We guard depots and car parks, and our night rounds are still walked.
We want a small wheeled security patrol and inspection robot that drives set routes by itself and sends daylight and thermal pictures to the guard room.

1. Volume and cost: 100 robots a year, at a works cost of up to 12,000 euros each. Tooling may cost 25,000 euros in all.
2. Size: at most 900 mm long, 620 mm wide and 900 mm high, wherever the cameras point. It must turn round in a 1.2 m aisle.
3. Mass: at most 75 kg. Two people lift it into a van.
4. Driving: 1.3 m/s, ramps of 10 degrees, sills of 25 mm, and 60 mm clear under the body.
5. Power: five hours of patrol on one charge, at 48 V.
6. Docking: it returns to our docks by itself. A dock has two spring contacts 60 mm apart and 160 mm above the floor. They reach 80 mm beyond its face and have 30 mm of travel.
7. Cameras: a 1080p zoom camera and a 640 x 512 thermal camera that look the same way. They follow a person round without limit, from 25 degrees below level to 80 above, and look behind within 4 s. The zoom camera must see in rain.
8. Navigation: it finds its way and notices obstacles on every side.
9. Weather: outdoors all year, in rain and sun. No cable may be in reach from outside.
10. Safety: an emergency stop to performance level d of ISO 13849-1. Touching something ahead or behind stops the robot. It stays put on a ramp without power. A flat robot can be charged and pushed where it stands.
11. Rough handling: 200 N by hand on the bumpers, the top cover's edge, the cameras or the stop button breaks nothing.
12. Service: one technician swaps the camera unit on site with hand tools, without plugging loose leads.

The designer's answer:

### What the route asks of each wheel

I budget 60 kg but size for 67 kg, which is 330 N at each end when two people lift. Each wheel then carries 67 x 9.81 / 4 = 164 N. A 254 mm tyre (radius 127 mm) gives these torques per wheel:

- 10 degree ramp: (114 N slope + 20 N rolling) / 4 x 0.127 = 4.3 N m.
- 25 mm sill, with no help from the rear wheels: 164 N x 76 mm = 12.4 N m.
- Turning on the spot by skidding, at a friction of 0.8: 131 N x 190/297 x 0.127 = 10.6 N m.

In the van I allow jolts of 3 g.

### Choices that fix the layout

| Choice | Taken | Rejected, and why |
|---|---|---|
| Steering | Four fixed, driven wheels: circle 2 x √(418² + 276²) = 1.0 m | Steered front wheels at a mean angle of 35 degrees sweep 2.0 m. Two driven wheels with 200 mm castors need 289 N to lift the castors over the sill, and have 262 N of grip |
| Wheel drive | Right-angle reducer, motor upright | In line, a 116 mm motor leaves 31 mm of the half width for a 25:1 reducer |
| Pan | Hollow spindle, slip ring, motor beside it | A wound cable has an end. A motor on the axis blocks the leads |
| Large shells | Thermoformed | An injection mould for a 536 x 654 mm cover would use up the tooling money alone |

The wheelbase (380 mm) is shorter than the track (456 mm), which lowers the skidding torque.

### Four drives in a 295 mm tub

Each wheel has a 200 W servo with a spring brake: 0.64 N m x 25 x 0.9 = 14 N m rated, 40 peak. That covers all three cases. At 3000 rpm the robot does 120 rpm x 0.8 m = 1.6 m/s. Holding it on the ramp takes 3.6 / 25 = 0.14 N m at each brake.

The axle runs in two 6204 bearings 30 mm apart, with the wheel 30 mm outside the outer one. In a skid turn that bearing carries 2 x 164 + 101 x 127/30 = 760 N, far below its static rating of about 6.6 kN. At peak torque the hub's key presses with 4.7 kN on 17 x 2 mm, 138 MPa, half the yield of 6061.

The 10 kg battery lies low between the axles, on a hatch that drops out of the floor.

### Bumpers as handles

Each rail hangs on two arms, 220 mm apart. Pushing down with 200 N on a rail's end puts 200 x 386/220 = 351 N on the nearer arm. At its first screw that is 45 N m on 60.5 x 5 mm, or 180 MPa. S235 would leave a factor of 1.3; S355 leaves 2.

### Cameras above, lidar below

The lidar stands ahead of the neck and sees about 230 degrees. Twelve ultrasonic transducers watch front, flanks and tail.

Both cameras sit on one cross shaft, so one motor keeps them parallel. Pan and tilt each have a motor and gears of the same kind. With the motors set to a third of their current, that gives 0.54 N m x 3 x 0.95 = 1.5 N m. Swinging the head (about 0.06 kg m²) up to 60 degrees/s in 0.2 s needs 0.3 N m. Play is 20/3 arcmin in the gearhead plus 0.08 mm on a 24 mm radius, 0.3 degrees together. Pins in the frame stop the tilt at 33 down and 93 up, so a hand can't wind up the leads.

The head stands on two 3 mm sheet cheeks. A 200 N side push bends each by 100 N x 135/2 mm, or 43 MPa with both ends held. It also tips the head, with 200 N x 286 mm = 57 N m at the cheeks' feet; their bends and screws, and the shelf below, have yet to be calculated for that.

Head and pods are sealed by gaskets, O-rings and lip seals, and breathe through a membrane. The body is only vented: its shell sheds the rain, and pack and motors are splash-proof. A wiper clears the daylight window.

### What 100 a year allows

| Pieces | Material | Process and what it asks |
|---|---|---|
| Tub, end walls | Mild steel S235, 2.5 mm | Laser, fold, weld; one powder coat |
| Deck, shelf, mast | Aluminium 5052, 3 mm | Laser, fold; pressed-in nuts |
| Bumper arms; rails | S355; 6061 box tube | Laser and bend; saw and drill |
| Bearing housings; axles | 6061; C45 | Turned; the housing's pilot and bearing seat in one chucking |
| Rim halves | 5052, 3 mm | Spun over one mandrel |
| Cover, flanks, canopy, tray | ASA, 2 to 3.2 mm | Thermoformed; sloping walls, routed edges |
| Brow, grille, chin | PA12 | Powder printed in halves that fit our machine |
| Neck, lidar trims, cover posts, lead guards | ASA | Filament printed |
| Head frame, covers, foot, pedestal | 6061 | Milled |
| Spindle, tilt shaft | Stainless 303 | Turned |
| Pod tubes | 6063 | Extruded, sawn |

Motors, reducers, bearings, lidar, cameras, battery and controllers are bought. The pod tubes use only 29 m of extrusion a year, the weakest case for a tool.

### Stopping, and moving when dead

A safety controller watches two contacts of the stop button and a rubber edge on each bumper. It cuts the drives' torque, the brakes' supply and the head motors' rail, and opens the drives' contactor 0.5 s later. A capped socket on the tail takes a charger ahead of the breaker. It also takes 24 V for the brakes alone, through a key and the stop button's third contact.

### Leads, assembly and service

The head's leads run inside the mast, and the lidar's drop through the shelf under it. A hand can come up through the 126 mm between the tyres, so a tray bonded under each flank's bracket guards the transducers' leads there. The head's plug hangs under its foot, and two dowels guide it for 6 mm before the plug meets its socket. Four M6 screws hold the head.

Build order: tub, drives and axle units, bumpers, equipment deck, mast, lower shell, wheels, top cover, neck, canopy, head. The battery goes in last, from below.

### The brief, line by line

| Target | Verdict |
|---|---|
| Cost and tooling | Not costed: pieces, assembly and tools must be priced before release. Thermoforming, printing, folded sheet and repeated drives serve it |
| 900 x 620 x 900 mm | Met: 814 x 554, or 602 with edges on the flanks, and 808 high at the worst tilt |
| 1.2 m aisle | Met: 1.0 m |
| 75 kg | About 68 kg by estimate: 8 over my budget and 1 over the sizing mass, which lifts the sill's torque to 12.6 N m. To be weighed with scanner and flank edges |
| 1.3 m/s; ramp; sill | Met by calculation: 1.6 m/s; 4.3 and 12.6 of 14 N m. At the full 75 kg the sill takes 13.9, and the drives' peak is 40 |
| 60 mm clearance | Met: 77 mm under the arms' screw heads |
| Five hours at 48 V | 1440 Wh gives 288 W. Electronics take up to 170 W and level driving about 40 W. To be tested |
| Dock | Contacts met: pads 60 mm apart, 161 mm high, 62 mm inside the bumper's face, so the springs can give up to 18 mm before the bumper's edge touches the dock. Driving in by itself is to be tested |
| Camera movement | Met: endless pan, 30 down to 90 up, half a turn in about 3 s. The 1080p and 640 x 512 cameras are fitted; sending their pictures to the guard room is to be tested |
| Sight in rain | To be tested |
| Obstacles all round | To be tested, as is finding its way along a set route; the lidar is blind behind |
| Weather | To be tested |
| No cable in reach | Missed: from below, a hand can reach the leads of the bumper edges and behind the tail, the battery's among them. They need covers, which have to let the tub's air out behind the tail. The flank transducers' leads are guarded |
| Stop to level d; touch stop | To be validated. The edges are good only for about 0.15 m/s, so the sensors must slow the robot first. A failed sensor would let it hit someone at full speed: a safety-rated outdoor scanner in front must slow it, and the safety controller must read the wheels' speed, to enforce that and to hold reversing and turns on the spot to 0.15 m/s at the robot's corners |
| Holding without power | Brakes fitted; to be tested |
| Flat robot charged and pushed | Provided for, with an outside 24 V supply; the force to push it is to be tested |
| 200 N by hand | Bumper arms met by calculation; the head's motors slip at 0.54 N m, below the gearheads' 0.85; the shove on the head, the rails, the tub's floor above the arms, cover, cameras and stop button to be tested |
| Camera unit swap | Met: four screws, self-engaging plug |

Weak spots, of which I accept the last two:

- The flanks have no touch edge, so a turn on the spot can press a leg against a wall. They and the rails' ends need 24 mm edges too. What carries these on the 3 mm flanks, and how they turn a rail's corner, has to be worked out.
- A shove across a camera turns the head and loads the gearhead until the motor slips. At full current that takes 0.06 N m x 27 = 1.6 N m, twice the gearhead's rating. So the motors are set to a third of their current and slip at 0.54 N m, which leaves room for the gears' friction below the rated 0.85, and is ample for the 0.3 / 3 = 0.1 N m that swings the head. The shove is still to be tried.
- Reaching the deck means taking off head, canopy, neck and cover.
- The battery is changed on a stand, not on site.

### Not yet safe beside people

The model that follows still lacks the scanner, the speed limit, the edges on the flanks and the rails' ends, and the covers for the leads of the bumper edges and behind the tail. All hold up its release. The scanner has yet to find a place behind the front bumper's edge that leaves the fan its air, and with the controller's speed inputs it must fit the 12,000 euros.

design.py (build123d, millimetres) builds the pieces and their assembly, and ends with product, the parts list, where each made piece names the folder of its shop programs. Its other words: bodies: what moves as one, the first standing still; joins: how the copies of a body hold; joints: a tree, each at 0 in the pose drawn; stops: copies that meet at the end of a range; couples: gears, screws, belts and cables; rolls: how it runs on the floor; cables: drawn only; order: each copy with the way it comes from, and how far; show: about six seconds of the product at work; along: threaded on before the wire is fixed; yearly: how many are made in a year; spec: the ratings, loads, sizes and flows of such a product; drives: what moves each axis; tools: tool points with their payload. Part 1 of 5:

FILE: design.py
"""Wheeled security patrol robot: skid-steered base, lidar under a canopy, pan-tilt head with two cameras.

The grille faces -Y, +X is the robot's left, the origin lies on the floor between the axles.
"""

import functools
import math

from build123d import *


def polar(r, angle):
    return (r * math.cos(math.radians(angle)), r * math.sin(math.radians(angle)))


def circle_of(count, r, first=0):
    return [polar(r, first + 360 * k / count) for k in range(count)]


def four(x, y, cx=0, cy=0):
    return [(cx + a * x, cy + b * y) for a in (-1, 1) for b in (-1, 1)]


def oblong(x, y, r):
    return [(-x, -y, r), (x, -y, r), (x, y, r), (-x, y, r)]


def octagon(half, cut):
    return [p for a, b in ((1, 1), (-1, 1), (-1, -1), (1, -1)) for p in [(a * half, b * (half - cut)), (a * (half - cut), b * half)][:: a * b]]


# ---------------------------------------------------------------- skeleton
WHEEL_R, WHEELBASE, TRACK = 127, 380, 456
AXLE_Y, WHEEL_X = WHEELBASE / 2, TRACK / 2
PAN, TILT_Z, POD_X = 3, 704, 126

# ---------------------------------------------------------------- skin
# A skin is a table of character lines, each from the front round the left side to the back.
# EASE says how far from each line, and from each corner of the lines, the rounding starts (None: all the way).
WALL, COVER_WALL, CANOPY_WALL, TRAY_WALL, SEAM = 3, 3.2, 2.5, 2, 0.15
HUMP_Z, CANOPY_Z, TRAY_Z = 420, 561, 516

COVER_LINES = [
    [(0, -374, 290), (172, -344, 290), (258, -332, 290), (283, -240, 290), (290, -110, 290), (290, 10, 290), (290, 140, 290), (290, 296, 290), (205, 330, 290), (120, 333, 290), (0, 333, 290)],
    [(0, -359, 320), (170, -329, 320), (249, -319, 320), (274, -238, 320), (280, -110, 324), (280, 10, 320), (280, 140, 316), (281, 301, 310), (202, 319, 306), (120, 322, 305), (0, 322, 305)],
    [(0, -340, 349), (168, -312, 349), (232, -303, 349), (244, -232, 354), (245, -110, 357), (246, 10, 356), (245, 140, 352), (241, 262, 346), (194, 293, 342), (120, 302, 342), (0, 304, 342)],
    [(0, -334, 358), (166, -300, 368), (222, -291, 369), (232, -228, 378), (235, -110, 385), (237, 10, 389), (235, 140, 385), (229, 249, 373), (192, 281, 372), (120, 291, 373), (0, 295, 374)],
    [(0, -327, 368), (165, -295, 378), (215, -285, 380), (222, -225, 389), (226, -110, 396), (228, 10, 400), (226, 140, 396), (219, 243, 385), (190, 273, 384), (120, 283, 385), (0, 288, 386)],
    [(0, -306, 372), (120, -290, 377), (164, -278, 381), (163, -222, 390), (151, -110, 398), (138, 10, 401), (120, 140, 397), (112, 190, 393), (95, 205, 392), (60, 210, 392), (0, 212, 392)],
    [(0, -285, 378), (78, -285, 378), (103, -280, 378), (104, -218, 382), (100, -110, 388), (93, 10, 391), (84, 110, 393), (74, 140, 394), (58, 152, 394), (35, 156, 394), (0, 157, 394)],
    [(0, -277, 406), (70, -277, 406), (86, -273, 406), (86, -215, 414), (83, -110, 418), (77, 10, 418), (70, 95, 417), (61, 119, 416), (48, 128, 416), (30, 131, 416), (0, 132, 416)],
    [(0, -203, HUMP_Z), (50, -203, HUMP_Z), (68, -200, HUMP_Z), (72, -170, HUMP_Z), (75, -105, HUMP_Z), (70, 10, HUMP_Z), (64, 88, HUMP_Z), (55, 107, HUMP_Z), (43, 113, HUMP_Z), (27, 115, HUMP_Z), (0, 116, HUMP_Z)],
]
COVER_EASE = ([0, 4, None, 4, 4, 4, 6, 5, 0], [4, 6, 11, None, None, None, None, 7, 12, None, 20])
COVER_RIM = [(0, -337, 20), (227, -300, 16), (247, -246, 40), (261, -216, 60), (268, -108, 300), (268, 288, 9), (185, 314, 100), (120, 317, 200)]  # in plan: x, y, radius


def on_tail(x, z):
    """The rear wall leans forward, and sweeps forward toward the corners"""
    return (x, 372 - 0.28 * (z - 90) - 0.25 * (x - 190), z)


# The flank's lines run from the tail to the grille: skirt, inside of the arches, arch lip, foot of the flares, shoulder, top.
FLANK_LINES = [
    [on_tail(150, 70), on_tail(262, 70), (263, 280, 70), (262, 95, 70), (261, 24, 70), (261, -24, 70), (262, -85, 70), (261.6, -115, 70), (260, -250, 70), (246, -329, 70), (224, -335, 70), (150, -347, 70)],
    [on_tail(150, 170), on_tail(270, 170), (270, 280, 170), (270, 95, 170), (264, 26, 112), (264, -27, 112), (270, -85, 170), (269.6, -115, 172), (268, -250, 180), (255, -337, 176), (228, -343, 164), (150, -357, 155)],
    [on_tail(150, 250), on_tail(277, 250), (277, 280, 262), (277, 91, 271), (266, 27, 137), (266, -29, 137), (277, -82, 268), (276.4, -116, 270), (274, -250, 279), (274, -286, 262), (232, -327, 236), (150, -345, 228)],
    [on_tail(150, 285), on_tail(263, 285), (265, 272, 286), (265.4, 74, 291), (256, 8, 150), (256, -10, 150), (265.7, -66, 296), (263.5, -111, 300), (257, -245, 311), (247, -280, 303), (221, -303, 294), (150, -320, 290)],
    [on_tail(150, 322), on_tail(268, 322), (268, 262, 322), (268, 72, 328), (268, 8, 330), (268, -10, 331), (268, -55, 332), (268, -108, 334), (258, -240, 335), (246, -274, 333), (218, -296, 330), (150, -308, 330)],
    [on_tail(150, 352), on_tail(269, 352), (269, 255, 352), (269, 72, 352), (269, 8, 352), (269, -10, 352), (269, -55, 352), (269, -108, 352), (258, -238, 352), (245, -270, 352), (216, -291, 352), (150, -301, 352)],
]
FLANK_EASE = ([0, None, 4, 7, 4, 0], [0, 6, 5, 7, 4, 4, 7, 7, 10, 7, None, 0])
FLANK_LEAN, GRILLE_CORNER = 6, (184, 292)  # the seam beside the grille leans in; it is square to the brow's underside
FLANK = Plane(origin=(GRILLE_CORNER[0], 0, GRILLE_CORNER[1]), x_dir=(0, 1, 0), z_dir=(math.cos(math.radians(FLANK_LEAN)), 0, math.sin(math.radians(FLANK_LEAN))))
FLANK_TOP = [(-380, 0, 0), (-296, 0, 12), (-262, 29, 0), (-144, 29, 0), (-57, 27.5, 0), (89, 23.5, 0), (277, 16, 0), (390, 15, 0)]  # trim lines, on the plane FLANK
FLANK_FOOT = [(390, -199, 0), (341, -199, 0), (284, -47, 24), (96, -38, 20), (35, -172, 0), (-36, -172, 0), (-87, -42, 14), (-247, -29, 40), (-274, -45, 40), (-328, -124, 40), (-328, -180, 0), (-380, -180, 0)]

FLANK_EDGE = [(-312, 0), (-319.5, -20), (-329.5, -45), (-337, -70), (-342, -100), (-345, -138), (-343.5, -160), (-341, -180)]  # its front edge on that plane

BROW_LINES = [
    [(-12, -353, 262), (184, -317, 262), (234, -305, 262), (255, -262, 262), (263, -205, 262)],
    [(-12, -347, 304), (184, -317, 321), (235, -306, 326), (256, -262, 332), (263, -205, 335)],
    [(-12, -313, 327), (178, -297, 328), (221, -288, 330), (240, -255, 335), (247, -205, 336)],
    [(-12, -311, 362), (178, -295, 362), (219, -286, 362), (238, -254, 362), (245, -205, 362)],
]
BROW_EASE = ([0, 4, 3, 0], [0, 20, 13, None, 0])
SPLIT = 0.05  # brow, grille and chin are bonded from halves that fit the printer
BROW_PLAN = [(SPLIT, -370), (280, -370), (280, -219), (236, -219), (232, -243), (212, -243), (190, -287), (SPLIT, -287)]
BROW_TOP = [(280, 320), (250, 336), (232, 351), (205, 358), (-5, 358)]  # from the front; it ends under the cover
CORNER_LAMP = [(198, -296, 0), (224, -292, 22), (244, -249, 0), (238, -246, 0), (219, -285, 15), (197, -289, 0)]
CORNER_LAMP_Z = (331, 341)
BROW_LAMP = Plane(origin=(201, -265, sum(CORNER_LAMP_Z) / 2), z_dir=(-2, 1, 0))
NOSE_CAMERA_D, NOSE_CAMERA_Y, NOSE_CAMERA_Z = 38, -331, 324
SONAR_D, SONAR_L, SONAR_OUT = 21, 18, 0.8
BROW_SONARS, BROW_SWEEP = [(116, -327.5, 300), (140, -323.8, 302.5)], 9
FLANK_SONARS, FLANK_SLOPE = [(264.5, 27, 277), (264.5, -1, 277)], 3.8

GRILLE_MIDDLE = [(-343, 272.5), (-351, 243), (-358, 213), (-363, 183), (-365, 151)]  # the front of its ribs at X = 0: y, z
GRILLE_RIBS, GRILLE_FRAME, GRILLE_SLOT, GRILLE_DEPTH, GRILLE_FOOT = 8, 9, 2, 9, -138
CHIN_MIDDLE = [(-368, 150.7), (-368, 134), (-362, 120)]
CHIN_LIP, CHIN_END = (24, 10), 5  # the return lip is short at the flank, where the tyre passes
LAP, LAP_T, LAP_ROOT = 12, 2.5, 5  # tongues of brow, grille and chin, on which the flank is bonded
SPLIT_PIN, SPLIT_HOLE = (3, 10), 3.2  # two pins line up each pair of halves
BROW_PINS, GRILLE_PINS, CHIN_PINS = [(-338, 285), (-298, 285)], [(-337.5, 258), (-354.5, 166)], [(-360, 143), (-350, 127)]  # y, z

TRAY_LINES = [
    [(0, -250, 556), (165, -200, 556), (185, -150, 556), (174, -70, 556), (160, 0, 556), (155, 128, 556), (130, 163, 556), (0, 178, 556)],
    [(0, -226, TRAY_Z + 3), (140, -183, TRAY_Z + 3), (156, -142, TRAY_Z + 4), (141, -70, TRAY_Z + 8), (135, 0, TRAY_Z + 9), (122, 85, TRAY_Z + 9), (99, 119, TRAY_Z + 9), (0, 133, TRAY_Z + 9)],
    [(0, -216, TRAY_Z), (128, -174, TRAY_Z), (144, -138, TRAY_Z), (130, -70, TRAY_Z), (126, 0, TRAY_Z), (114, 72, TRAY_Z), (90, 107, TRAY_Z), (0, 120, TRAY_Z)],
]
TRAY_EASE = ([0, None, 0], [10, 10, 10, None, None, 8, 8, 20])
TRAY_RIM = [(0, -213, 20), (126, -170, 25), (143, -135, 40), (146, -20, 500), (139, 108, 14), (115, 141, 14), (0, 153, 100)]

CANOPY_LINES = [
    [(0, -246, 496), (146, -195, 496), (170, -150, 496), (178, 0, 496), (174, 140, 496), (140, 184, 496), (0, 196, 496)],
    [(0, -232, 511), (137, -184, 511), (156, -145, 511), (159, 0, 530), (154, 129, 530), (130, 160, 532), (0, 172, 534)],
    [(0, -180, 559), (122, -143, 556), (137, -122, 555), (139, 0, 558), (135, 116, 558), (116, 141, 559), (0, 153, 559)],
    [(0, -150, CANOPY_Z), (70, -128, CANOPY_Z), (85, -105, CANOPY_Z), (90, 0, CANOPY_Z), (88, 95, CANOPY_Z), (78, 112, CANOPY_Z), (0, 120, CANOPY_Z)],
]
CANOPY_EASE = ([0, 4, 5, 0], [4, 8, 10, None, 6, 6, 20])
CANOPY_RIM = [(0, -221, 10), (131, -176, 25), (150, -140, 40), (149, 0, 900), (145, 122, 12), (123, 150, 12), (0, 163, 100)]

# ---------------------------------------------------------------- fittings on the cover
STOP_BUTTON, POWER_BUTTON, DECK_SLOPE = (-130, 157, 395.6), (-97, 262, 387.2), (-0.017, 0.077, 1)
STOP_HOLE, POWER_HOLE = 22.25, 16  # panel holes of 22 mm and 16 mm switches
STOP_POST, POST_H, POST_STUD, BUFFER = (-130, 186), 75, 8, (20, 12)  # takes a blow on the stop button to the deck
STRIP_AT, STRIP_FACING, STRIP_W, STRIP_H, STRIP_T = (0, -280.9, 392.4), (0, -7, 2), 132, 16, 1.5
STRIP_LEDS, STRIP_HOLE = [(x, 0) for x in range(-54, 55, 18)], 8
CAP_D, CAP_HOLE = 7, 5
CAPS = [((0, -216, 417.55), (0, -0.186, 0.983)), ((63, -190, HUMP_Z), (0, 0, 1)), ((86.65, -118, 411), (0.87, 0.022, 0.493)), ((82.2, -25, 412), (0.862, 0.047, 0.504))]  # round the lidar, on the left: place, outward
# Six posts are bonded under the cover's rim, and screwed from below. The rim overhangs the deck, so that its seam drips clear of it
RIM_POSTS = {"front": ((186, -240), 383.5, 8, -88), "side": ((205, 0), 396.05, 0.8, -19), "rear": ((186, 240), 383.25, 4.7, 64)}  # on the left: place, top, its slope and the way that it falls
RIM_POST_D, RIM_POST_PAD = 18, 28

# ---------------------------------------------------------------- threads and standard parts
PITCH = {2: 0.4, 3: 0.5, 4: 0.7, 5: 0.8, 6: 1.0}
CLEAR = {2: 2.4, 3: 3.4, 4: 4.5, 5: 5.5, 6: 6.6}
CLINCH_HOLE = {4: 5.4, 5: 6.4}
INSERT_D, INSERT_L = 6, 8  # heat-set, M5
CAP_HEAD = {2: 3.8, 3: 5.5, 4: 7, 5: 8.5, 6: 10}
BUTTON_HEAD = {3: (5.7, 1.65), 4: (7.6, 2.2), 5: (9.5, 2.75)}
LOCK_NUT = {4: (7, 3.2, 5), 5: (8, 4.7, 6.2)}  # across flats, height of the hexagon, whole height
PANEL_FLATS, PANEL_PLAY = {16: 14, 20: 18}, 0.2  # two flats clock a threaded barrel in its panel
FACE_CORD, FACE_GROOVE = 2, (2.8, 1.5)  # an O-ring between two faces, squeezed by 25 %: width and depth of its groove

# ---------------------------------------------------------------- chassis
# The tub is vented by the fan and is not sealed: the shell sheds the rain, and pack and motors are splash-proof.
TUB_X, TUB_Y, TUB_Z0, TUB_Z1, TUB_T, TUB_LIP = 150, 285, 85, 300, 2.5, 180
FLOOR_Z, TUB_IN = TUB_Z0 + TUB_T, TUB_X - TUB_T
END_WALL_Y, FAN_Z, FAN_T, FAN_HOLES, FAN_WASHER = 275, 205, 25, four(35.75, 35.75), (4.3, 9, 0, 0.8)  # 80 mm fan, bolted through its plain holes
FAN_SLOTS = [(s * z, length) for z, length in ((4.5, 76), (13.5, 72), (22.5, 62), (31.5, 44)) for s in (-1, 1)]  # a finger guard
DECK_X, DECK_T, DECK_WING, DECK_NOTCH = 182, 3, 250, 68  # its wings keep the wheels' spray from the electronics
DECK_OUTLINE = [(DECK_X, -TUB_Y, 8), (DECK_WING, -245, 15), (DECK_WING, -DECK_NOTCH, 8), (DECK_X, -DECK_NOTCH, 5), (DECK_X, DECK_NOTCH, 5), (DECK_WING, DECK_NOTCH, 8), (DECK_WING, TUB_Y, 20)]
DECK_Z = TUB_Z1 + DECK_T
DECK_SCREWS, FLANK_SCREWS = four(167, 255), four(167, 32)
BATTERY, BATTERY_PAD, BATTERY_PAD_Y, BATTERY_GAP = (250, 190, 130), (76, 24, 3), 80, 2
STRAP_W, STRAP_T, STRAP_SCREWS = 80, 2, four(25, 114)
STRAP_Z = TUB_Z0 + BATTERY[2] + BATTERY_GAP
HATCH, HATCH_T, HATCH_WINDOW, HATCH_SCREWS = (143, 150, 10), 3, (127, 130, 6), four(95, 141)  # half sizes and radius
DRIVER, DRIVER_Z, DRIVER_SCREWS = (150, 64, 32), 258, four(66, 22)
BUMPER_L, BUMPER_Z0, BUMPER_Z1, RAIL_T, RAIL_WALL, EDGE_T = 552, 86, 116, 15, 2, 24  # two people carry the robot by its rails
BUMPER_Y = {-1: 357, 1: 379}  # back of the rail, at the front and at the rear
ARM_X, ARM_W, ARM_T, ARM_TOP, ARM_HOLES, ARM_RAIL_HOLES = 110, 66, 5, 113, (122, 182), (-20, 20)
ARM_SCREWS = [(x, end * (y - back)) for end, y in BUMPER_Y.items() for x in (-ARM_X, ARM_X) for back in ARM_HOLES]
SHELF_X, SHELF_FOOT, SHELF_LEAN, SHELF_Y, SHELF_Z, SHEET_T = 58, 96, 8, (-194, 96), 415, 3
SHELF_SCREWS = [(x, y) for x in (-88, 88) for y in (-160, 70)]
MAST_X, MAST_FOOT, MAST_Y, MAST_Z = 30, 53, 52, 553
MAST_SCREWS, PEDESTAL_SCREWS = four(42, 36), four(15, 36)
CABLE_WAY = 36
BRACKET_T, BRACKET_W, BRACKET_SCREWS, BRACKET_FOOT = 3, 150, FLANK_SCREWS[2:], 210
BRACKET_WAY = (206, 52)  # for the transducers' leads
# A tray under the bracket keeps hands off those leads. It passes the deck's notch, and a driver passes its way to the side post's screw
GUARD_X, GUARD_Y, GUARD_Z, GUARD_WALL, GUARD_WAY = (184.5, 251.5), 64, (257.5, 300), 2.5, 11
GUARD_LUGS, GUARD_LUG_T = [(184.5, 198, -36, 36), (224.5, 251.5, -64, -48), (224.5, 251.5, 48, 64)], 8  # bonded to the bracket, clear of its grommets
TAPE_T, TAPE, PAD_T = 2, (44, 46), 2.5
BROW_SCREW, BROW_LUG_T = (60, -272), 6
BROW_LUG = [(-332, DECK_Z), (-262, DECK_Z), (-262, DECK_Z + BROW_LUG_T), (-290, DECK_Z + BROW_LUG_T), (-305, 326), (-332, 308)]
BROW_ROOM = [(5, 250), (222, 250), (222, 327), (184, 327), (184, 370), (-5, 370), (-5, 302), (5, 302)]
STAY, STAY_T, STAY_L, STAY_Y, STAY_Z = 25, 3, 100, -293, 113  # an angle on each side of the tub carries the chin
STAY_GAUGE, STAY_HOLES = 14, (24, 42)
STAY_SCREWS, CHIN_SCREW = [(STAY_Y + y, STAY_Z - STAY_GAUGE) for y in STAY_HOLES], (TUB_X + STAY_GAUGE, STAY_Y - STAY_HOLES[1])
SEAM_L, SEAM_LEG, SEAM_T, SEAM_Z, SEAM_SCREWS = 160, 25, 2, 195, [(-60, -13), (60, -13)]  # straps, bonded to the flanks and screwed to the tail
# The tail faces the rain, so it has no vents: the tub's air leaves downward, between end wall and tail.
TAIL_T, TAIL_Z0, TAIL_LEAN, TAIL_Y = 2, 102, 14.25, 313.6  # TAIL_Y: its top corner
TAIL_SCREWS = [(-130, 273), (130, 273)]
TAIL = Plane(origin=(0, TAIL_Y, DECK_Z + TAIL_T), x_dir=(-1, 0, 0), z_dir=(0, math.cos(math.radians(TAIL_LEAN)), math.sin(math.radians(TAIL_LEAN))))
TAIL_SONARS = [(x, -45) for x in (-142, -114, 114, 142)]
CHARGE_AT, CHARGE_BLOCK, CHARGE_WINDOW, CHARGE_X, CHARGE_SCREW_X = -150, (140, 50, 8), (104, 36), 30, 62
CONTACT, CONTACT_PLAIN = [(2.3, -22), (3, -21.3), (3, 0), (13, 0), (13, 7), (12, 8)], 3
WASHER_T, THIN_NUT_H, LUG_T, LUG_L, WAVE_T = 1.6, 3, 1, 18, 0.5  # the lug is clamped between two nuts, and not against the plastic
TERMINAL_COVER, TERMINAL_WALL, TERMINAL_ROOM, TERMINAL_NOTCH, TERMINAL_INSERT = (136, 48, 19), 2.5, 56, (4.6, 9.5), (5, 8)  # a room for each pole
BREAKER_AT, BREAKER, BREAKER_WINDOW, BREAKER_SCREWS = (120, -130), (38, 64, 40), (25, 37), [(0, -26), (0, 26)]
BREAKER_STUDS, BREAKER_STUD_Z = {"battery": (0, -1), "drives": (8, 1), "key": (-8, 1)}, -22  # x, and the end that it stands on
BOOT_L, BOOT_WALL, BOOT_GRIP = 11, 1.5, 0.25  # a boot is stretched by 6 % over its stud's collar
# A locked flap covers the breaker; x and y from the breaker's middle, z from the tail's outside.
FLAP_X, FLAP_Y, FLAP_H, FLAP_WALL, FLAP_R = 23, (-67, 36), 14, 2.5, 8
HINGE_X, HINGE_Y, HINGE_H, HINGE_SCREWS, HINGE_TAP = 12, (39, 55), 12, [(-7, 51), (7, 51)], 7.5
HINGE_AT, HINGE_PIN, HINGE_EAR, HINGE_PLAY = (44, 7), (4, 40), 5.5, 0.4  # its axis: y, z
FLAP_EDGE = (FLAP_Y[1] - HINGE_AT[0], FLAP_H - HINGE_AT[1])  # the flap opens until this edge lies on the hinge block
FLAP_OPEN = round(math.degrees(math.atan2(*FLAP_EDGE[::-1]) - math.asin((HINGE_H - HINGE_AT[1]) / math.hypot(*FLAP_EDGE))), 1)
LOCK_Y, LOCK_D, LOCK_L, LOCK_SQUARE, LOCK_CAM = -48, 16, 16.5, 6, (12, 17, 2)  # the cam's width, reach and thickness
LOCK_END, LOCK_TAP, LOCK_LEAD_IN = 0.2 - LOCK_L - LOCK_CAM[2], 10, 0.8
LOCK_SLOT = (-9, 19, LOCK_Y - 9, LOCK_Y + 9)  # the cam passes when it points to +X, and catches by 8 mm when it points down
RESET_AT, RELEASE_AT, SERVICE_AT, SERVICE_D, SERVICE_L = (-105, -110), (-138, -110), (-122, -155), 20, 20
# units on the deck: middle, size, and the half spacing of their screws
COMPUTER, ROUTER, CONVERTER = ((0, 190), (160, 110, 45), (88, 40)), ((128, 165), (64, 100, 26), (0, 57)), ((132, -170), (64, 74, 32), (0, 44))
CONTACTOR, PRECHARGE = ((-128, 78), (38, 44, 48), (0, 29)), ((-128, -20), (30, 44, 24), (0, 29))
SAFETY, AERIAL = ((-135, -170), (60, 100, 45), (0, 57)), ((208, -140), (50, 80, 20), (0, 47))
DECK_UNITS = [COMPUTER, ROUTER, CONVERTER, CONTACTOR, PRECHARGE, SAFETY, AERIAL]
POWER_BOARD_AT, POWER_BOARD, POWER_BOARD_HOLES, STANDOFF = (0, -224), (100, 60), four(45, 25), 8
DECK_WAYS, WALL_WAY_Z, WAY_D = [(-112, -72), (112, -72), (0, -266), (0, 112), (-129, 132)], 135, 24
SOCKET_D, SOCKET_L, BATTERY_POSTS = 9, 5, [(-100, 62), (100, 15), (-100, -62), (100, 62), (-52, 62), (52, 62)]
UNIT_SOCKETS = {  # from the middle of the unit's base
    COMPUTER: {"CAN": (3, -55, 12), "nose camera": (38, -55, 12), "supply": (24, -55, 28), "head": (8, -55, 28), "router": (36, 55, 15)}
    | {f"brow {k}": (x, -55, 10) for k, x in enumerate((-54, -64, 54, 64))}
    | {f"flank {k}": (x, y, 32) for k, (x, y) in enumerate(four(80, 7, 0, 22))}
    | {f"tail {k}": (-x / 2, 55, 31) for k, (x, _) in enumerate(TAIL_SONARS)},
    ROUTER: {"supply": (-22, -50, 14), "lidar": (-10, -50, 14), "head": (20, -50, 14), "computer": (-20, 50, 15), "aerial": (32, -30, 14)},
    CONVERTER: {"plus": (20, 37, 17), "minus": (-20, 37, 17), "24 V": (-20, -37, 17)},
    CONTACTOR: {"battery": (5, -12, 48), "drivers": (5, 12, 48), "before": (-11, -12, 48), "after": (-11, 12, 48), "coil": (19, 0, 22)},
    PRECHARGE: {"before": (7, 12, 24), "after": (-7, 12, 24), "control": (0, -12, 24)},
    SAFETY: {"stop": (-24, 50, 34), "reset": (-24, 50, 14), "precharge": (-13, 50, 34), "contactor": (13, 50, 34), "rear edge": (24, 50, 34), "drivers": (24, 50, 14), "board": (24, -50, 34), "front edge": (13, -50, 14)},
    AERIAL: {"router": (-25, 25, 10)},
}
POWER_SOCKETS = {name: (x, 22) for name, x in zip(("safety", "head", "lidar", "router", "computer", "inlet"), (-28.5, -7.5, 6, 14.5, 23, 35))}
POWER_SOCKETS |= {name: (10 * k - 35, -23.5) for k, name in enumerate(("right lamp", "right brakes", "release", "stop", "fan", "LED bar", "left brakes", "left lamp"))}
POWER_SOCKETS["rescue"] = (41, -9)
BOARD_T = 1.6

# ---------------------------------------------------------------- wheel drive; z is the distance from the middle plane
DRIVE_PILOT, DRIVE_SCREWS = 50, circle_of(4, 35, 45)  # 60 mm servo flange: pilot 50, M5 on a circle of 70
DRIVE_RATIO, MOTOR_AT, MOTOR_FACE, MOTOR_L = 25, 67.5, 50, 116
BEARING_Z, BEARING_W = (161, 191), 14  # 6204: 20 x 47 x 14
HOUSING_OUTSIDE = [(41.5, TUB_X), (42, TUB_X + 0.5), (42, 157.5), (41.5, 158), (29, 158), (29, 213), (28, 214)]
HOUSING_BORE = [(25.5, TUB_X), (25, TUB_X + 0.5), (25, 154.5), (24, 154.5), (23.49, 155.5), (23.49, 205), (18, 205), (18, 207)]  # 47 N7
HOUSING_SEAL = [(21.5, 214), (21, 213), (21, 207), (18, 207)]
HOUSING_GROOVE = (49.5, 159, 161)  # DIN 472 47 x 1.75
AXLE_INNER = [(8, 118), (8.99, 119), (8.99, 155), (9.5, 155), (10.005, 156), (10.005, 205), (12.5, 205), (13, 205.5)]  # bearing seats 20 k5
AXLE_OUTER = [(7.5, 247), (8.49, 246), (8.49, 218), (12.5, 218), (13, 217), (13, 205.5)]
AXLE_GROOVE, AXLE_TAP = (19, 159.7, 161), 16  # DIN 471 20 x 1.2
DRIVE_KEY, HUB_KEY, MOTOR_KEY = (6, 25, 135, 5.5), (5, 22, 232.5, 5.5), (5, 20, -18, 4)  # DIN 6885: width, length, middle, seat's floor from the axis
SPACER, SPACER_EDGE, SPACER_L = (20.2, 26), 0.3, BEARING_Z[1] - BEARING_Z[0] - BEARING_W

# ---------------------------------------------------------------- wheel
RIM_T, RIM_BORE, RIM_SCREWS, VALVE_Z, VALVE_HOLE = 3, 40, circle_of(8, 59, 22.5), 11.5, 8.5  # the valve stands between the beads
RIM_INSIDE = [(RIM_BORE / 2, RIM_T), (73, RIM_T, 5), (73, 28, 8), (82, 32)]  # a 6 inch bead seat over the sheet
HUB_OUTER = [(15, 265), (16, 264), (16, 253), (19, 250), (44, 250), (52, 236), (65, 236), (66, 235), (66, 231)]
HUB_INNER = [(19, 218), (19.8, 219), (19.8, 231), (66, 231)]
HUB_BORE = [(11.5, 265), (11, 264.5), (11, 248), (8.5, 248), (8.5, 218.5), (9, 218)]
HUB_KEYWAY = 10.8
END_WASHER = (6.6, 21, 5)  # it spans the hub's bore, and clamps the hub on the axle's shoulder
TYRE = [(74.4, 19, 0), (74.4, 26.5, 4), (84, 29.5, 0), (86, 33, 0), (103, 37, 22), (122, 29, 12), (127, 10, 40)]  # its beads are 2 % under the seat
TYRE_WALL, TYRE_SIPES = 7, 20
TYRE_INSIDE = [(80, TYRE[0][1], 0), (88, 24, 0), (103, 37 - TYRE_WALL, 15), (116, 24, 8), (WHEEL_R - TYRE_WALL, 8, 30)]
SEAT_R, TUBE_R, TUBE_WALL, VALVE_BASE, VALVE_BORE = RIM_INSIDE[1][0] + RIM_T, 77, 1.2, 14, 2.5
VALVE_D, VALVE_BEND, VALVE_ANGLE, VALVE_TIP = 6, 14, 50, 14
VALVE_PIVOT = (SEAT_R - 1, 0, VALVE_Z + VALVE_BEND)  # the centre of the stem's bend
WHEEL_TURN = (-55, 175, 40, 130)

# ---------------------------------------------------------------- neck and canopy
LIDAR_Y, LIDAR_D, LIDAR_H, LIDAR_SCREWS = -135, 100, 81, circle_of(4, 38, 45)
NECK = [(0, -104, 0), (62, -104, 3), (73, -88, 6), (66, 60, 100), (60, 92, 12), (42, 104, 12)]
NECK_SCREWS, NECK_LUG = [(-42, 78), (42, 78), (-42, -68), (42, -68)], 5
SLEEVE, SLEEVE_HOLE, NECK_WASHER, LIDAR_SEAL = (4.3, 8), 8.5, (4.3, 12, 0, 1), (LIDAR_D - 1, 114)  # the neck's screws clamp the sleeves, not the plastic
CARRIER, CARRIER_TAPE, CARRIER_TAPE_X = (92, 112, 25), (20, 170, 3), 66
COLLAR = [(LIDAR_D / 2 + 1, HUMP_Z), (61, HUMP_Z), (61, 429, 3), (54, 431, 1), (53, 438, 1), (LIDAR_D / 2 + 1, 438)]
CAP = [(0, TRAY_Z), (0, 513), (52, 513), (52, 494), (58, 494, 2), (59, TRAY_Z)]
WINDOW_END_R = 20  # collar and cap round off the ends of the lidar's window
TRIM_SPOT_D, TRIM_SPOT_ANGLES, COLLAR_SPOT, CAP_SPOT = 5, (-130, -50), (52.6, 434.5), (57.2, 499)  # round recesses in both: radius of the floor, and height
COVER_OPENING, TRAY_OPENING, CANOPY_OPENING, LIDAR_OPENING = (55, 56, 9), (34, 56, 9), (27, 49, 9), LIDAR_D + 3  # half sizes and radius
PANEL_X, PANEL_Y, PANEL_T, PANEL_NOSE_Z = 57, 102, 2, 521.5  # its nose ends in a level land
DISC_Y, DISC_D, DISC_HOLE = -87, 30, 13
PEDESTAL, PEDESTAL_CUT, PEDESTAL_Z, SPIGOT, PEDESTAL_BORE = 58, 13, 588, (26, 48), 42
PANEL_Z = CANOPY_Z + PANEL_T
PEDESTAL_SEAT, SPIGOT_R, SPIGOT_Z = MAST_Z + 12, 8, MAST_Z + SHEET_T
FOOT_SCREWS, FOOT_TAP = four(43.5, 43.5), 13
FOOT_DOWELS, FOOT_DOWEL, FOOT_DOWEL_OUT = [(-37.5, 0), (37.5, 0)], (5, 28), 17  # they guide the head 6 mm before its plug meets the socket, and keep its presets
FOOT_DOWEL_HOLE, FOOT_DOWEL_MOUTH = 5.03, 0.8  # a sliding fit with a lead-in
FOOT_SEAL = 95  # O-ring 95 x 2 in the pedestal, round its bore, screws and dowels
# The head plugs in as it is set down: its plug hangs under the foot, and the socket stands on the mast
PLUG_D, PLUG_Z, PLUG_FLANGE, PLUG_FLANGE_T, PLUG_KEY = 16, 564, (15, 15, 4), 2, 2.5
HEAD_SOCKET_D, HEAD_SOCKET_Z, HEAD_SOCKET_NUT, KEYWAY_MOUTH = 20, (540, 575), (24, 4), (1, 3)  # the keyway's mouth gathers 7 degrees each way

# ---------------------------------------------------------------- head
FOOT, FOOT_Z, FOOT_NECK, FOOT_NECK_R, FOOT_TOP, FOOT_RECESS = 56, 594, 42, 12, 620, 66
FOOT_BLEND, FOOT_SPOT = 4, 13  # the neck's root, and the washers' seats in it
# The spindle stands on an island. Rain that blows in runs into the gutter round it, and out at the back over a lower sill
ISLAND_D, GUTTER_Z, DRAIN, DRAIN_Z, DRAIN_Y = 49, FOOT_Z - 1, (20, 8), FOOT_Z + 2, 26
FOOT_OUTLINE = [(*p, 5) for p in octagon(FOOT, 9)]
HEAD_X, HEAD_Y, HEAD_Z0, HEAD_Z1, HEAD_CREASE = 54, 48, 622, 744, 700
HEAD_FLOOR_Z, FRAME_Y, FRAME_T = 627, 24, 8
FRAME_IN, ROOF_Z = HEAD_X - FRAME_T, HEAD_Z1 - 7
COVER_SCREWS = [(-49.5, 735), (49.5, 735)]
HEAD_COVER_X, HEAD_COVER_LAND, HEAD_COVER_WALL = 53.8, 2, 3
FLOOR_CHAMFER, FLOOR_SINK, CHEEK_SINK = 3, (6, 2.5), (6, 1.8)  # the heads of the four corner screws stand out
TIE_SCREWS, TIE_L = [(x, z) for x in (-50, 50) for z in (642, 681.5)], 60  # from the rear cover through the frame; they draw both gaskets tight
FRAME_DOWELS, FRAME_DOWEL = [(-50, 0), (50, 0)], (3, 10)
FRAME_SLOT = (4, 3.03)  # the right dowel locates the frame; the left one lies in this slot, and only clocks it
ACCESS_PLUG = (4, 6)  # set screws close the driver's two holes in the frame's right wall
BREATHER_D, BREATHER_PITCH, BREATHER_L, BREATHER_Z = 6, 0.75, 7, 638  # a membrane vent in the rear cover, for head and pods
FRAME_SCREWS, CHEEK_SCREWS, HEAD_TAP, BOARD_TAP = four(50, 13), four(49.5, 37), 9, 4.2
SPINDLE_PILOT, SPINDLE_BORE, SPINDLE_SCREWS, SPINDLE_FLAT = 16, 8, circle_of(4, 15.5, 45), (9, 630, 640)
SPINDLE_GROOVE = (19, 644, 645.3)  # DIN 471 20 x 1.2; its ring holds the head down
SPINDLE_FLANGE_Z, SPINDLE_SEAL, PAN_SEAL_D = 599, 40, 25  # O-ring 40 x 2 under the flange, round its screws; a cone of 23 degrees leads the lip seal on (DIN 3760)
SPINDLE_UPPER = [(9.5, 647.5), (10, 647), (10, 607), (11.2, 607), (PAN_SEAL_D / 2, 604), (PAN_SEAL_D / 2, SPINDLE_FLANGE_Z),
                 (ISLAND_D / 2 - 0.5, SPINDLE_FLANGE_Z), (ISLAND_D / 2, SPINDLE_FLANGE_Z - 0.5), (ISLAND_D / 2, FOOT_Z)]
SPINDLE_LOWER = [(7.5, 589), (7.98, 589.5), (7.98, FOOT_Z), (ISLAND_D / 2, FOOT_Z)]
# The slip ring's rotor hangs free in the spindle. A dog on it lies in a slot with play all round, and passes torque only.
ROTOR_D, ROTOR_ROOM_Z, DOG_D, DOG_LUGS, DOG_T, DOG_PLAY = 7.9, 637, 11, (16, 3), 4, 0.5
ROTOR_ROOM, DOG_SLOT, DOG_SLOT_DEPTH = DOG_D + 2 * DOG_PLAY, [side + 2 * DOG_PLAY for side in DOG_LUGS], DOG_T + 2 * DOG_PLAY
HUB_SCREWS, HUB_D = circle_of(4, 25, 45), 40
PAN_HUB_LOWER = [(19.5, 600), (20, 600.5), (20, 616), (29.5, 616), (30, 616.5), (30, HEAD_Z0)]
PAN_HUB_UPPER = [(19.5, 630), (19.98, 629.5), (19.98, HEAD_Z0), (30, HEAD_Z0)]
PAN_HUB_BORE = [(16.5, 600), (15.99, 600.8), (15.99, 628), (13.5, 628), (13.5, 630)]  # 32 N7
PAN_HUB_GROOVE, PAN_BEARING_Z, HEAD_BEARING_W = (33.7, 605.7, 607), (607, 621), 7  # DIN 472 32 x 1.2; 6804: 20 x 32 x 7
PAN_CIRCLIP_BORE = 25.5  # a ring with inverted lugs, which stays clear of the spindle's cone
PAN_SPACER, PAN_SPACER_L = (20.2, 23.5), PAN_BEARING_Z[1] - PAN_BEARING_Z[0] - HEAD_BEARING_W
TILT_HUB_OUTER = [(19.5, 69), (20, 68.5), (20, 58), (29.5, 58), (30, 57.5), (30, HEAD_X)]
TILT_HUB_INNER = [(16.5, 50), (16.98, 50.5), (16.98, HEAD_X), (30, HEAD_X)]
TILT_HUB_BORE = [(16.5, 69), (15.99, 68.2), (15.99, 55), (13.5, 55), (13.5, 50)]  # 32 N7
TILT_SEAT, TILT_BEARING_X = 34, 55
TILT_SHAFT, TILT_SHAFT_EDGE, TILT_BORE, TILT_SLOT, TILT_WAY, EDGING_T = 91, 0.5, 12, 30, 10, 1.2
TILT_GROOVE, TILT_GEAR_FLAT = (19, 62, 63.3), (34, 43)  # DIN 471 20 x 1.2
# A pod sits on an 18 mm seat of the shaft, between a shoulder and a circlip; two set screws at right angles take out its play.
POD_SEAT_D, POD_SEAT_X, POD_PILOT = 18, (70, 88), 25
# The shaft's ends are thinner, so that the collar's O-ring passes clear of the circlip's groove; a cone leads it onto the seat (ISO 3601-2).
TILT_END_D, SEAL_CONE = 17, 20
SEAL_CONE_L = (POD_SEAT_D - TILT_END_D) / 2 / math.tan(math.radians(SEAL_CONE))
TILT_SHAFT_END = [(10, POD_SEAT_X[0] - 0.3), (9.7, POD_SEAT_X[0]), (POD_SEAT_D / 2, POD_SEAT_X[0]), (POD_SEAT_D / 2, POD_SEAT_X[1] - SEAL_CONE_L),
                  (TILT_END_D / 2, POD_SEAT_X[1]), (TILT_END_D / 2, TILT_SHAFT - TILT_SHAFT_EDGE), (TILT_END_D / 2 - TILT_SHAFT_EDGE, TILT_SHAFT)]
POD_GROOVE, POD_CIRCLIP_T = (16.2, POD_SEAT_X[1], POD_SEAT_X[1] + 1.1), 1  # DIN 471 17 x 1
COLLAR_OUTSIDE = [(33.5, 59), (34, 59.5), (34, 77.5), (33.5, 78)]
COLLAR_PILOT = [(POD_PILOT / 2 - 0.02, 78), (POD_PILOT / 2 - 0.02, POD_SEAT_X[1] - 0.8), (POD_PILOT / 2 - 0.5, POD_SEAT_X[1])]
COLLAR_STEP_R, COLLAR_STEP_X, COLLAR_SCREW_ROOM = 22, 62, 8.5
COLLAR_BORE = [(31, 59), (31, COLLAR_STEP_X), (COLLAR_STEP_R, COLLAR_STEP_X), (COLLAR_STEP_R, POD_SEAT_X[0]),
               (POD_SEAT_D / 2 + 0.3, POD_SEAT_X[0]), (POD_SEAT_D / 2 + 0.01, POD_SEAT_X[0] + 0.3), (POD_SEAT_D / 2 + 0.01, POD_SEAT_X[1])]
# A pin in each wall of the frame runs in a slot of its pod's collar, and stops the tilt 3 degrees past the controller's limits
TILT_RANGE, TILT_STOP_R, TILT_STOP_PIN, TILT_STOP_SEAT = (-33, 93), 24, (6, 20), 5.99  # the pin is pressed in, flush inside
TILT_STOP_W, TILT_STOP_FLOOR, TILT_STOP_FROM = 6.6, 67, 164  # the slot's width and floor, and the pin's first angle in the collar
TILT_STOPS = [polar(TILT_STOP_R, angle) for angle in (TILT_STOP_FROM + TILT_RANGE[1], TILT_STOP_FROM - TILT_RANGE[0] - 90)]  # on the right and on the left hub
PILOT_GROOVE, BORE_GROOVE = (22.6, 79, 81), (20.4, 82, 84)  # O-rings 22 x 1.5 and 18 x 1.5, squeezed by 20 %
COLLAR_SET_Z, COLLAR_SET_SINK, COLLAR_SET_ANGLES, COLLAR_FLAT, COLLAR_FLAT_W = 74, 13, (0, 90), 8, 6
# gear stage of both axes; z from the wall that carries it
MODULE, GEAR_TEETH, PINION_TEETH, BACKLASH, GEARHEAD = 0.8, 60, 20, 0.04, 27
CENTRES, MOTOR_ANGLE, HEAD_MOTOR_L = MODULE * (GEAR_TEETH + PINION_TEETH) / 2, 125, 64
GEAR_HUB = [(11.5, 1), (11.75, 1.3), (11.75, 4), (15.5, 4), (16, 4.5), (16, 11)]
GEAR_Z, GEAR_BORE, GEAR_SET_Z = (11, 17), 20.04, 7.5
PINION_HUB, PINION_Z, PINION_BORE, PINION_SET_Z = [(6.2, 3.5), (6.5, 3.8), (6.5, 10.5)], (10.5, 17.5), 6, 7
PILLARS, PILLAR_H, PLATE_T = [polar(28.5, angle) for angle in (180, 30)], 20, 3
PLATE_DOWELS, PLATE_DOWEL = [polar(28.5, angle) for angle in (195, 5)], (3, 30)  # they set the gears' centres
PLATE_DOWEL_IN = 5
PLATE_BORE, GEARHEAD_PILOT, GEARHEAD_SCREWS, SLIP_RING_SCREWS = 22, 16, circle_of(4, 11, 45), [(-15.5, 0), (15.5, 0)]
HEAD_BOARD, HEAD_BOARD_X, HEAD_BOARD_HOLES, HEAD_STANDOFF = (60, 46), -10, [(x, y) for x in (-24.5, 24.5) for y in (-18.5, 7)], 5  # a straight driver passes the tilt motor
HEAD_SOCKETS = {"pan": (-14.5, -18), "pod": (11, -18), "inlet": (-16, 18), "tilt": (4, 18)}

# ---------------------------------------------------------------- camera pods; y from the tilt axis, x and z from the lens axis
POD, POD_R, POD_WALL, POD_Y, POD_CORNER, GASKET_T, POD_FACE_T = 48, 8, 4, 72, 10, 1, 5
POD_SCREWS, POD_TAP, POD_LEAD_IN = four(41.5, 41.5), 9, 0.5
FACE_Y, GASKET_SHEET = POD_Y + GASKET_T, 1.2  # the gaskets are squeezed by 17 %
GASKET_BITE = (GASKET_SHEET - GASKET_T) / 2
DAY_WINDOW, THERMAL_WINDOW, WINDOW_T, WINDOW_LAND, WINDOW_PLAY = 52, 42, 3, 2, 0.2
LAMPS, LAMP_D = [(-26, 32), (26, 32)], 17
WIPER, WIPER_PARK, WIPER_SWEEP, WIPER_L = (-32, -32), -8, 85, 68
WIPER_SCREWS, WIPER_SEAL = [(WIPER[0] + x, WIPER[1] + y) for x, y in circle_of(2, 6, 135)], (5.5, 2)
WIPER_SCREW_SEAL, SLED_SEAL = (4.4, 0.8), (4.1, 7, 0, 1)  # seats of O-rings 2 x 1 under the motor's face; bonded seals under the sleds' screws
WIPER_T, WIPER_BOSS, WIPER_HALF, WIPER_GAP, WIPER_SINK = 6, 6, 2.5, 4, 2.2
MAGNET_R, MAGNET, MAGNET_HOLE, PARK_SWITCH, PARK_POCKET = 35, (3, 3), 3.1, (4, 8), (4.2, 3.5)  # a Hall switch behind the face finds the parked arm
PARK_AT = tuple(a + b for a, b in zip(WIPER, polar(MAGNET_R, WIPER_PARK)))
BLADE, BLADE_T, BLADE_PRESS = (20, 66), 1, 0.4  # a lip on the arm's side, which bends over on the glass with 2.4 N
SHIELD_T, SHIELD_GAP, SHIELD_R, SHIELD_SCREW_Y = 1.5, 5, 16, 42
SHIELD_SIDE = [(84, 60, 0), (84, -40, 8), (-68, -40, 6), (-68, 6, 0), (-89, 20, 6), (-89, 60, 0)]  # y, z
SHIELD_INNER = 46
ZOOM, THERMAL = (50, 60, 48, 60), (46, 24, 40, 53)  # width, back, lens, height
SLED_W, SLED_T, SLED_R, SLED_Z, SLED_FRONT = 40, 5, 6.5, -30, -24  # the zoom camera nods 0.03 degrees per g on it
SLED_SCREWS, CAMERA_SCREWS, CAMERA_TAP = [(-11, -10), (11, -10)], four(13, 14, 0, 2), 7


# ================================================================ helpers
def eased(points, ease, closed):
    """Control points of a line whose corners are rounded from ease before them to ease after them."""
    out, n = [], len(points)
    for k, (p, e) in enumerate(zip(points, ease)):
        near = [p + (q - p) * min(2 * e / (q - p).length, 0.45) for q in (points[k - 1], points[(k + 1) % n])] if e else []
        out += [near[0], p, near[1]] if near else [p]
    return out

def contours(lines, ease, inset, closed, on):
    """Control polygons of a skin from its first line to its last, moved in by inset. Closed lines are mirrored about X = 0."""
    down, along = ease
    rings = [[Vector(p) for p in line] for line in lines]
    if closed:
        rings = [ring + [Vector(-p.X, p.Y, p.Z) for p in ring[-2:0:-1]] for ring in rings]
        along = along + along[-2:0:-1]
    columns = [eased(list(column), down, False) for column in zip(*(eased(ring, along, closed) for ring in rings))]
    net = [list(ring) for ring in zip(*columns)]
    if inset:
        net = moved_in(net, inset, closed)
        crown = inset * math.copysign(closed, lines[-1][0][2] - lines[0][0][2])
        net[0] = net[0] if closed else [Vector(p.X, p.Y, lines[0][0][2]) for p in net[0]]
        net[-1] = [Vector(p.X, p.Y, lines[-1][0][2] - crown) for p in net[-1]]
    net = [[tuple(on.to_local_coords(p) if on else p) for p in ring] for ring in net]
    levels, k = [net[0]], 1
    for before, e in zip(down, down[1:-1]):
        k += bool(e)
        steps = 3 if e else 8
        for t in (s / steps for s in range(before is None and not e, steps + 1)):
            u, w = (1 - t) ** 2 / 2, t * t / 2
            levels.append([tuple(u * a + (1 - u - w) * p + w * b for a, p, b in zip(*three)) for three in zip(*net[k - 1 : k + 2])])
        k += 1 + bool(e)
    return levels + [net[-1]]


def spline(poles):
    return Edge.make_bspline(poles, [0, 0, *range(len(poles) - 1), len(poles) - 2, len(poles) - 2], 2)


def loop(poles):
    """A smooth closed wire through the middles of a control polygon's legs."""
    a, b = 2, len(poles) // 2 + 2
    first, second = ((Vector(poles[k]) + poles[k + 1]) / 2 for k in (a, b))
    return Wire([spline([first, *poles[a + 1 : b + 1], second]), spline([second, *poles[b + 1 :], *poles[: a + 1], first])])


def dome(lines, ease, inset=0, wall=0):
    """The solid inside closed character lines, or a shell of that wall which is open at the first line."""
    levels = contours(lines, ease, inset, True, None)[::-1] + (contours(lines, ease, inset + wall, True, None) if wall else [])
    return Solid.make_loft([loop(ring) for ring in levels], ruled=True)


def panel(lines, ease, inset=0, wall=0, on=None):
    """The solid between open character lines and their chord, or a sheet of that wall along them."""
    outside = contours(lines, ease, inset, False, on)
    if not wall:
        return Solid.make_loft([Wire([spline(a), Edge.make_line(a[-1], a[0])]) for a in outside], ruled=True)
    inside = contours(lines, ease, inset + wall, False, on)
    return Solid.make_loft([Wire([spline(a), Edge.make_line(a[-1], b[-1]), spline(b[::-1]), Edge.make_line(b[0], a[0])]) for a, b in zip(outside, inside)], ruled=True)


def moved_in(net, inset, closed):
    """Each control point, moved against the mean normal of the facets round it."""
    rows, count, out = len(net), len(net[0]), []
    turn = math.copysign(1, sum(a.X * b.Y - a.Y * b.X for a, b in zip(net[0], net[0][1:] + net[0][:1])) * (net[-1][0].Z - net[0][0].Z))
    for i, ring in enumerate(net):
        out.append([])
        for j, p in enumerate(ring):
            across = [(net[i + s][j] - p) * s for s in (-1, 1) if 0 <= i + s < rows]
            along = [(ring[(j + s) % count] - p) * s for s in (-1, 1) if closed or 0 <= j + s < count]
            normals = [a.cross(b).normalized() * turn for a in along for b in across]
            mean = sum(normals, Vector()) / len(normals)
            out[-1].append(p - mean.normalized() * (inset / math.sqrt(mean.length)))
    return out


def both_sides(half):
    """A plan outline from its left half."""
    return half + [(-p[0], *p[1:]) for p in half[::-1] if p[0]]


def rounded(corners):
    """A face from corners (x, y, radius)."""
    points = [Vector(c[0], c[1]) for c in corners]
    ends = []
    for a, p, b, c in zip(points[-1:] + points, points, points[1:] + points[:1], corners):
        r, u, v = c[2] if len(c) > 2 else 0, (a - p).normalized(), (b - p).normalized()
        half = math.radians(u.get_angle(v)) / 2
        ends.append((p + u * (r / math.tan(half)), p + (u + v).normalized() * (r / math.sin(half) - r), p + v * (r / math.tan(half))) if r else (p, None, p))
    edges = []
    for (start, mid, end), following in zip(ends, ends[1:] + ends[:1]):
        edges += ([Edge.make_three_point_arc(start, mid, end)] if mid else []) + [Edge.make_line(end, following[0])]
    face = Face(Wire(edges))
    return face if face.normal_at().Z > 0 else -face


def prism(corners, plane, start, end):
    """The outline on that plane, from start to end along its normal."""
    return Solid.extrude(plane.offset(start) * rounded(corners), plane.z_dir * (end - start))


def at(origin, z=(0, 0, 1), x=None):
    """A place whose Z points along z."""
    return Plane(origin=origin, z_dir=z, x_dir=x).location


def sided(plane, side):
    """A place on the left side, or its twin on the right."""
    return at(*((side * v.X, v.Y, v.Z) for v in (plane.origin, plane.z_dir)))


def level(z):
    return Plane.XY.offset(z)


def under(z):
    """The plane at that height, seen from below; its Y is the piece's -Y."""
    return Plane(origin=(0, 0, z), x_dir=(1, 0, 0), z_dir=(0, 0, -1))


def holes(plane, spots, d, depth):
    """Plain holes into the piece under that plane."""
    add([Solid.make_cylinder(d / 2, depth, Plane(plane.from_local_coords((x, y, 0)), z_dir=-plane.z_dir)) for x, y in spots], mode=Mode.SUBTRACT)


def blind_threads(plane, spots, d, depth):
    """Tapped holes, with their core holes two pitches deeper."""
    holes(plane, spots, d, depth)
    holes(plane, spots, d - PITCH[d], depth + 2 * PITCH[d])


def dowel_holes(plane, spots, d, depth):
    """Reamed blind holes, with their pilot holes a little deeper."""
    holes(plane, spots, d, depth)
    holes(plane, spots, round(d, 1) - 0.25, depth + 1)


def turned(profile):
    """The section (r, z), turned about Z."""
    return Solid.revolve(Plane.XZ * rounded(profile), 360, Axis.Z)


def broken(r, z0, z1, edge):
    """A cylinder's line with its ends chamfered inward, or outward for a negative edge."""
    return [(r - edge, z0), (r, z0 + abs(edge)), (r, z1 - abs(edge)), (r - edge, z1)] if edge else [(r, z0), (r, z1)]


def ring(bore, d, z0, z1, edge=0, mouth=0):
    """A plain ring or, without a bore, a round; edge and mouth break its outer and inner edges."""
    return turned(broken(d / 2, z0, z1, edge) + broken(bore / 2, z0, z1, -mouth)[::-1])


def block(x0, x1, y0, y1, z0, z1, r=0):
    return prism([(x0, y0, r), (x1, y0, r), (x1, y1, r), (x0, y1, r)], Plane.XY, z0, z1)


def barrel(d, z0, z1, play=0):
    """A panel fitting's barrel, whose flats face X, or with play its hole."""
    half = (PANEL_FLATS[d] + play) / 2
    return ring(0, d + play, z0, z1) & block(-half, half, -d, d, z0, z1)


def face_groove(bore, z):
    """For an O-ring of that bore, from z upward."""
    return ring(bore, bore + 2 * FACE_GROOVE[0], z, z + FACE_GROOVE[1])


def folded(line, t, r):
    """The section of a sheet whose outer face follows line, with its thickness to the left and that inner bend radius."""
    points = [Vector(p) for p in line]
    ways = [(b - a).normalized() for a, b in zip(points, points[1:])]
    outer, inner = [], []
    for p, u, v in zip(points, ways[:1] + ways, ways + ways[-1:]):
        turn, mitre = u.cross(v).Z, Vector(0, 0, 1).cross(u + v) * (t / (1 + u.dot(v)))
        radii = (0, 0) if abs(turn) < 1e-9 else (r + t, r) if turn > 0 else (r, r + t)
        outer.append((p.X, p.Y, radii[0]))
        inner.append((p.X + mitre.X, p.Y + mitre.Y, radii[1]))
    return outer + inner[::-1]


def hat(half, foot, z0, z1, t, lean=0):
    """A hat section that stands on its feet."""
    wide = half + (z1 - z0 - t) * math.tan(math.radians(lean))
    return folded(both_sides([(foot, z0 + t), (wide, z0 + t), (half, z1)]), t, t)


def along_y(section, y0, y1):
    return prism(section, Plane.XZ, -y1, -y0)


def along_x(section, x0, x1):
    return prism(section, Plane.YZ, x0, x1)


def between(points, value):
    """The first coordinate of a line of points where the second has that value."""
    a, b = next((a, b) for a, b in zip(points, points[1:]) if min(a[1], b[1]) - 1e-6 <= value <= max(a[1], b[1]) + 1e-6)
    return a[0] + (b[0] - a[0]) * (value - a[1]) / (b[1] - a[1])


def gear_outline(teeth):
    """Involute teeth, the first on +X."""
    pitch = MODULE * teeth / 2
    base, root, tip = pitch * math.cos(math.radians(20)), pitch - 1.25 * MODULE, pitch + MODULE
    involute = lambda r: math.tan(math.acos(min(base / r, 1))) - math.acos(min(base / r, 1))
    half = lambda r: math.degrees((math.pi * MODULE / 2 - BACKLASH) / (2 * pitch) + involute(pitch) - involute(r))
    radii = [max(base, root) + (tip - max(base, root)) * k / 2 for k in range(3)]
    edges = []
    for k in range(teeth):
        turn = 360 * k / teeth
        rising, falling = [polar(r, turn - half(r)) for r in radii], [polar(r, turn + half(r)) for r in radii[::-1]]
        gap = [falling[-1], polar(root, turn + half(root)), polar(root, turn + 360 / teeth - half(root)), polar(radii[0], turn + 360 / teeth - half(root))]
        gap = gap if base > root else gap[1:3]
        edges += [Edge.make_three_point_arc(*rising), Edge.make_line(rising[-1], falling[0]), Edge.make_three_point_arc(*falling), *(Edge.make_line(a, b) for a, b in zip(gap, gap[1:]))]
    return Face(Wire(edges))


# ================================================================ shells
@functools.cache
def make_cover():
    with BuildPart() as cover:
        add(dome(COVER_LINES, COVER_EASE, wall=COVER_WALL))
        add(prism(both_sides(COVER_RIM), Plane.XY, 280, 430), mode=Mode.INTERSECT)
        openings = [prism(oblong(*COVER_OPENING), Plane.XY, 410, 430), Pos(0, LIDAR_Y) * ring(0, LIDAR_OPENING, 410, 430)]
        add(openings + [Solid.make_cylinder(d / 2, 12, Plane(Vector(p) - way * 9, z_dir=way)) for p, way, d in cover_holes()], mode=Mode.SUBTRACT)
    return cover.part


def cover_holes():
    """Place on the outside, outward direction and diameter."""
    strip, slope = Plane(origin=STRIP_AT, x_dir=(1, 0, 0), z_dir=STRIP_FACING), Vector(DECK_SLOPE).normalized()
    lamps = [(strip.from_local_coords(p), strip.z_dir, STRIP_HOLE) for p in STRIP_LEDS]
    caps = [(plane.origin, plane.z_dir, CAP_HOLE) for plane in cap_planes()]
    return [(STOP_BUTTON, slope, STOP_HOLE), (POWER_BUTTON, slope, POWER_HOLE), *lamps, *caps, *(((x, y, HUMP_Z), Vector(0, 0, 1), SLEEVE_HOLE) for x, y in NECK_SCREWS)]


def cap_planes():
    return [Plane(origin=(s * x, y, z), z_dir=(s * a, b, c)) for (x, y, z), (a, b, c) in CAPS for s in ((-1, 1) if x else (1,))]


def rim_post_foot(name):
    return DECK_Z + BRACKET_T * (name == "side")


def rim_post(name):
    """Stands on z = 0; its pad follows the cover, and falls toward +X."""
    _, top, slope, _ = RIM_POSTS[name]
    high, r, pad = top - rim_post_foot(name), RIM_POST_D / 2, RIM_POST_PAD / 2
    add(turned([(0, 0), (r, 0), (r, high - 12), (pad, high - 5), (pad, high + 5), (0, high + 5)]))
    add(Pos(0, 0, high) * Rot(0, slope, 0) * ring(0, 2 * RIM_POST_PAD, 0, 20), mode=Mode.SUBTRACT)
    holes(under(0), [(0, 0)], INSERT_D, INSERT_L + 2)


def make_front_post():
    with BuildPart() as post:
        rim_post("front")
    return post.part


def make_side_post():
    with BuildPart() as post:
        rim_post("side")
    return post.part


def make_rear_post():
    with BuildPart() as post:
        rim_post("rear")
    return post.part


def flank_holes():
    """The transducers' places and their outward direction, on the plane FLANK."""
    way = polar(1, -FLANK_SLOPE - FLANK_LEAN)
    return [(FLANK.to_local_coords(Vector(p)), Vector(0, way[1], way[0])) for p in FLANK_SONARS]


@functools.cache
def make_left_flank():
    with BuildPart() as flank:
        add(panel(FLANK_LINES, FLANK_EASE, wall=WALL, on=FLANK))
        add(prism(FLANK_TOP + FLANK_FOOT, Plane.XY, 0, 120), mode=Mode.INTERSECT)
        add([Solid.make_cylinder(SONAR_D / 2, 12, Plane(p - way * 8, z_dir=way)) for p, way in flank_holes()], mode=Mode.SUBTRACT)
    return flank.part


def make_right_flank():
    return mirror(make_left_flank(), Plane.YZ)


@functools.cache
def flank_lining():
    return panel(FLANK_LINES, FLANK_EASE, inset=WALL + SEAM, wall=LAP_T)


def lap(outline, start=-LAP_ROOT, end=LAP):
    """A tongue behind the left flank, within that outline on the plane FLANK."""
    return flank_lining() & prism(outline, FLANK, start, end)


def split_holes(pins):
    holes(Plane(origin=(0, 0, 0), x_dir=(0, -1, 0), z_dir=(-1, 0, 0)), [(-y, z) for y, z in pins], SPLIT_HOLE, SPLIT_PIN[1] / 2 + 0.5)


def brow_sonar_places():
    way = (*polar(1, BROW_SWEEP - 90), 0)
    return [Plane(origin=p, z_dir=way) for p in BROW_SONARS]
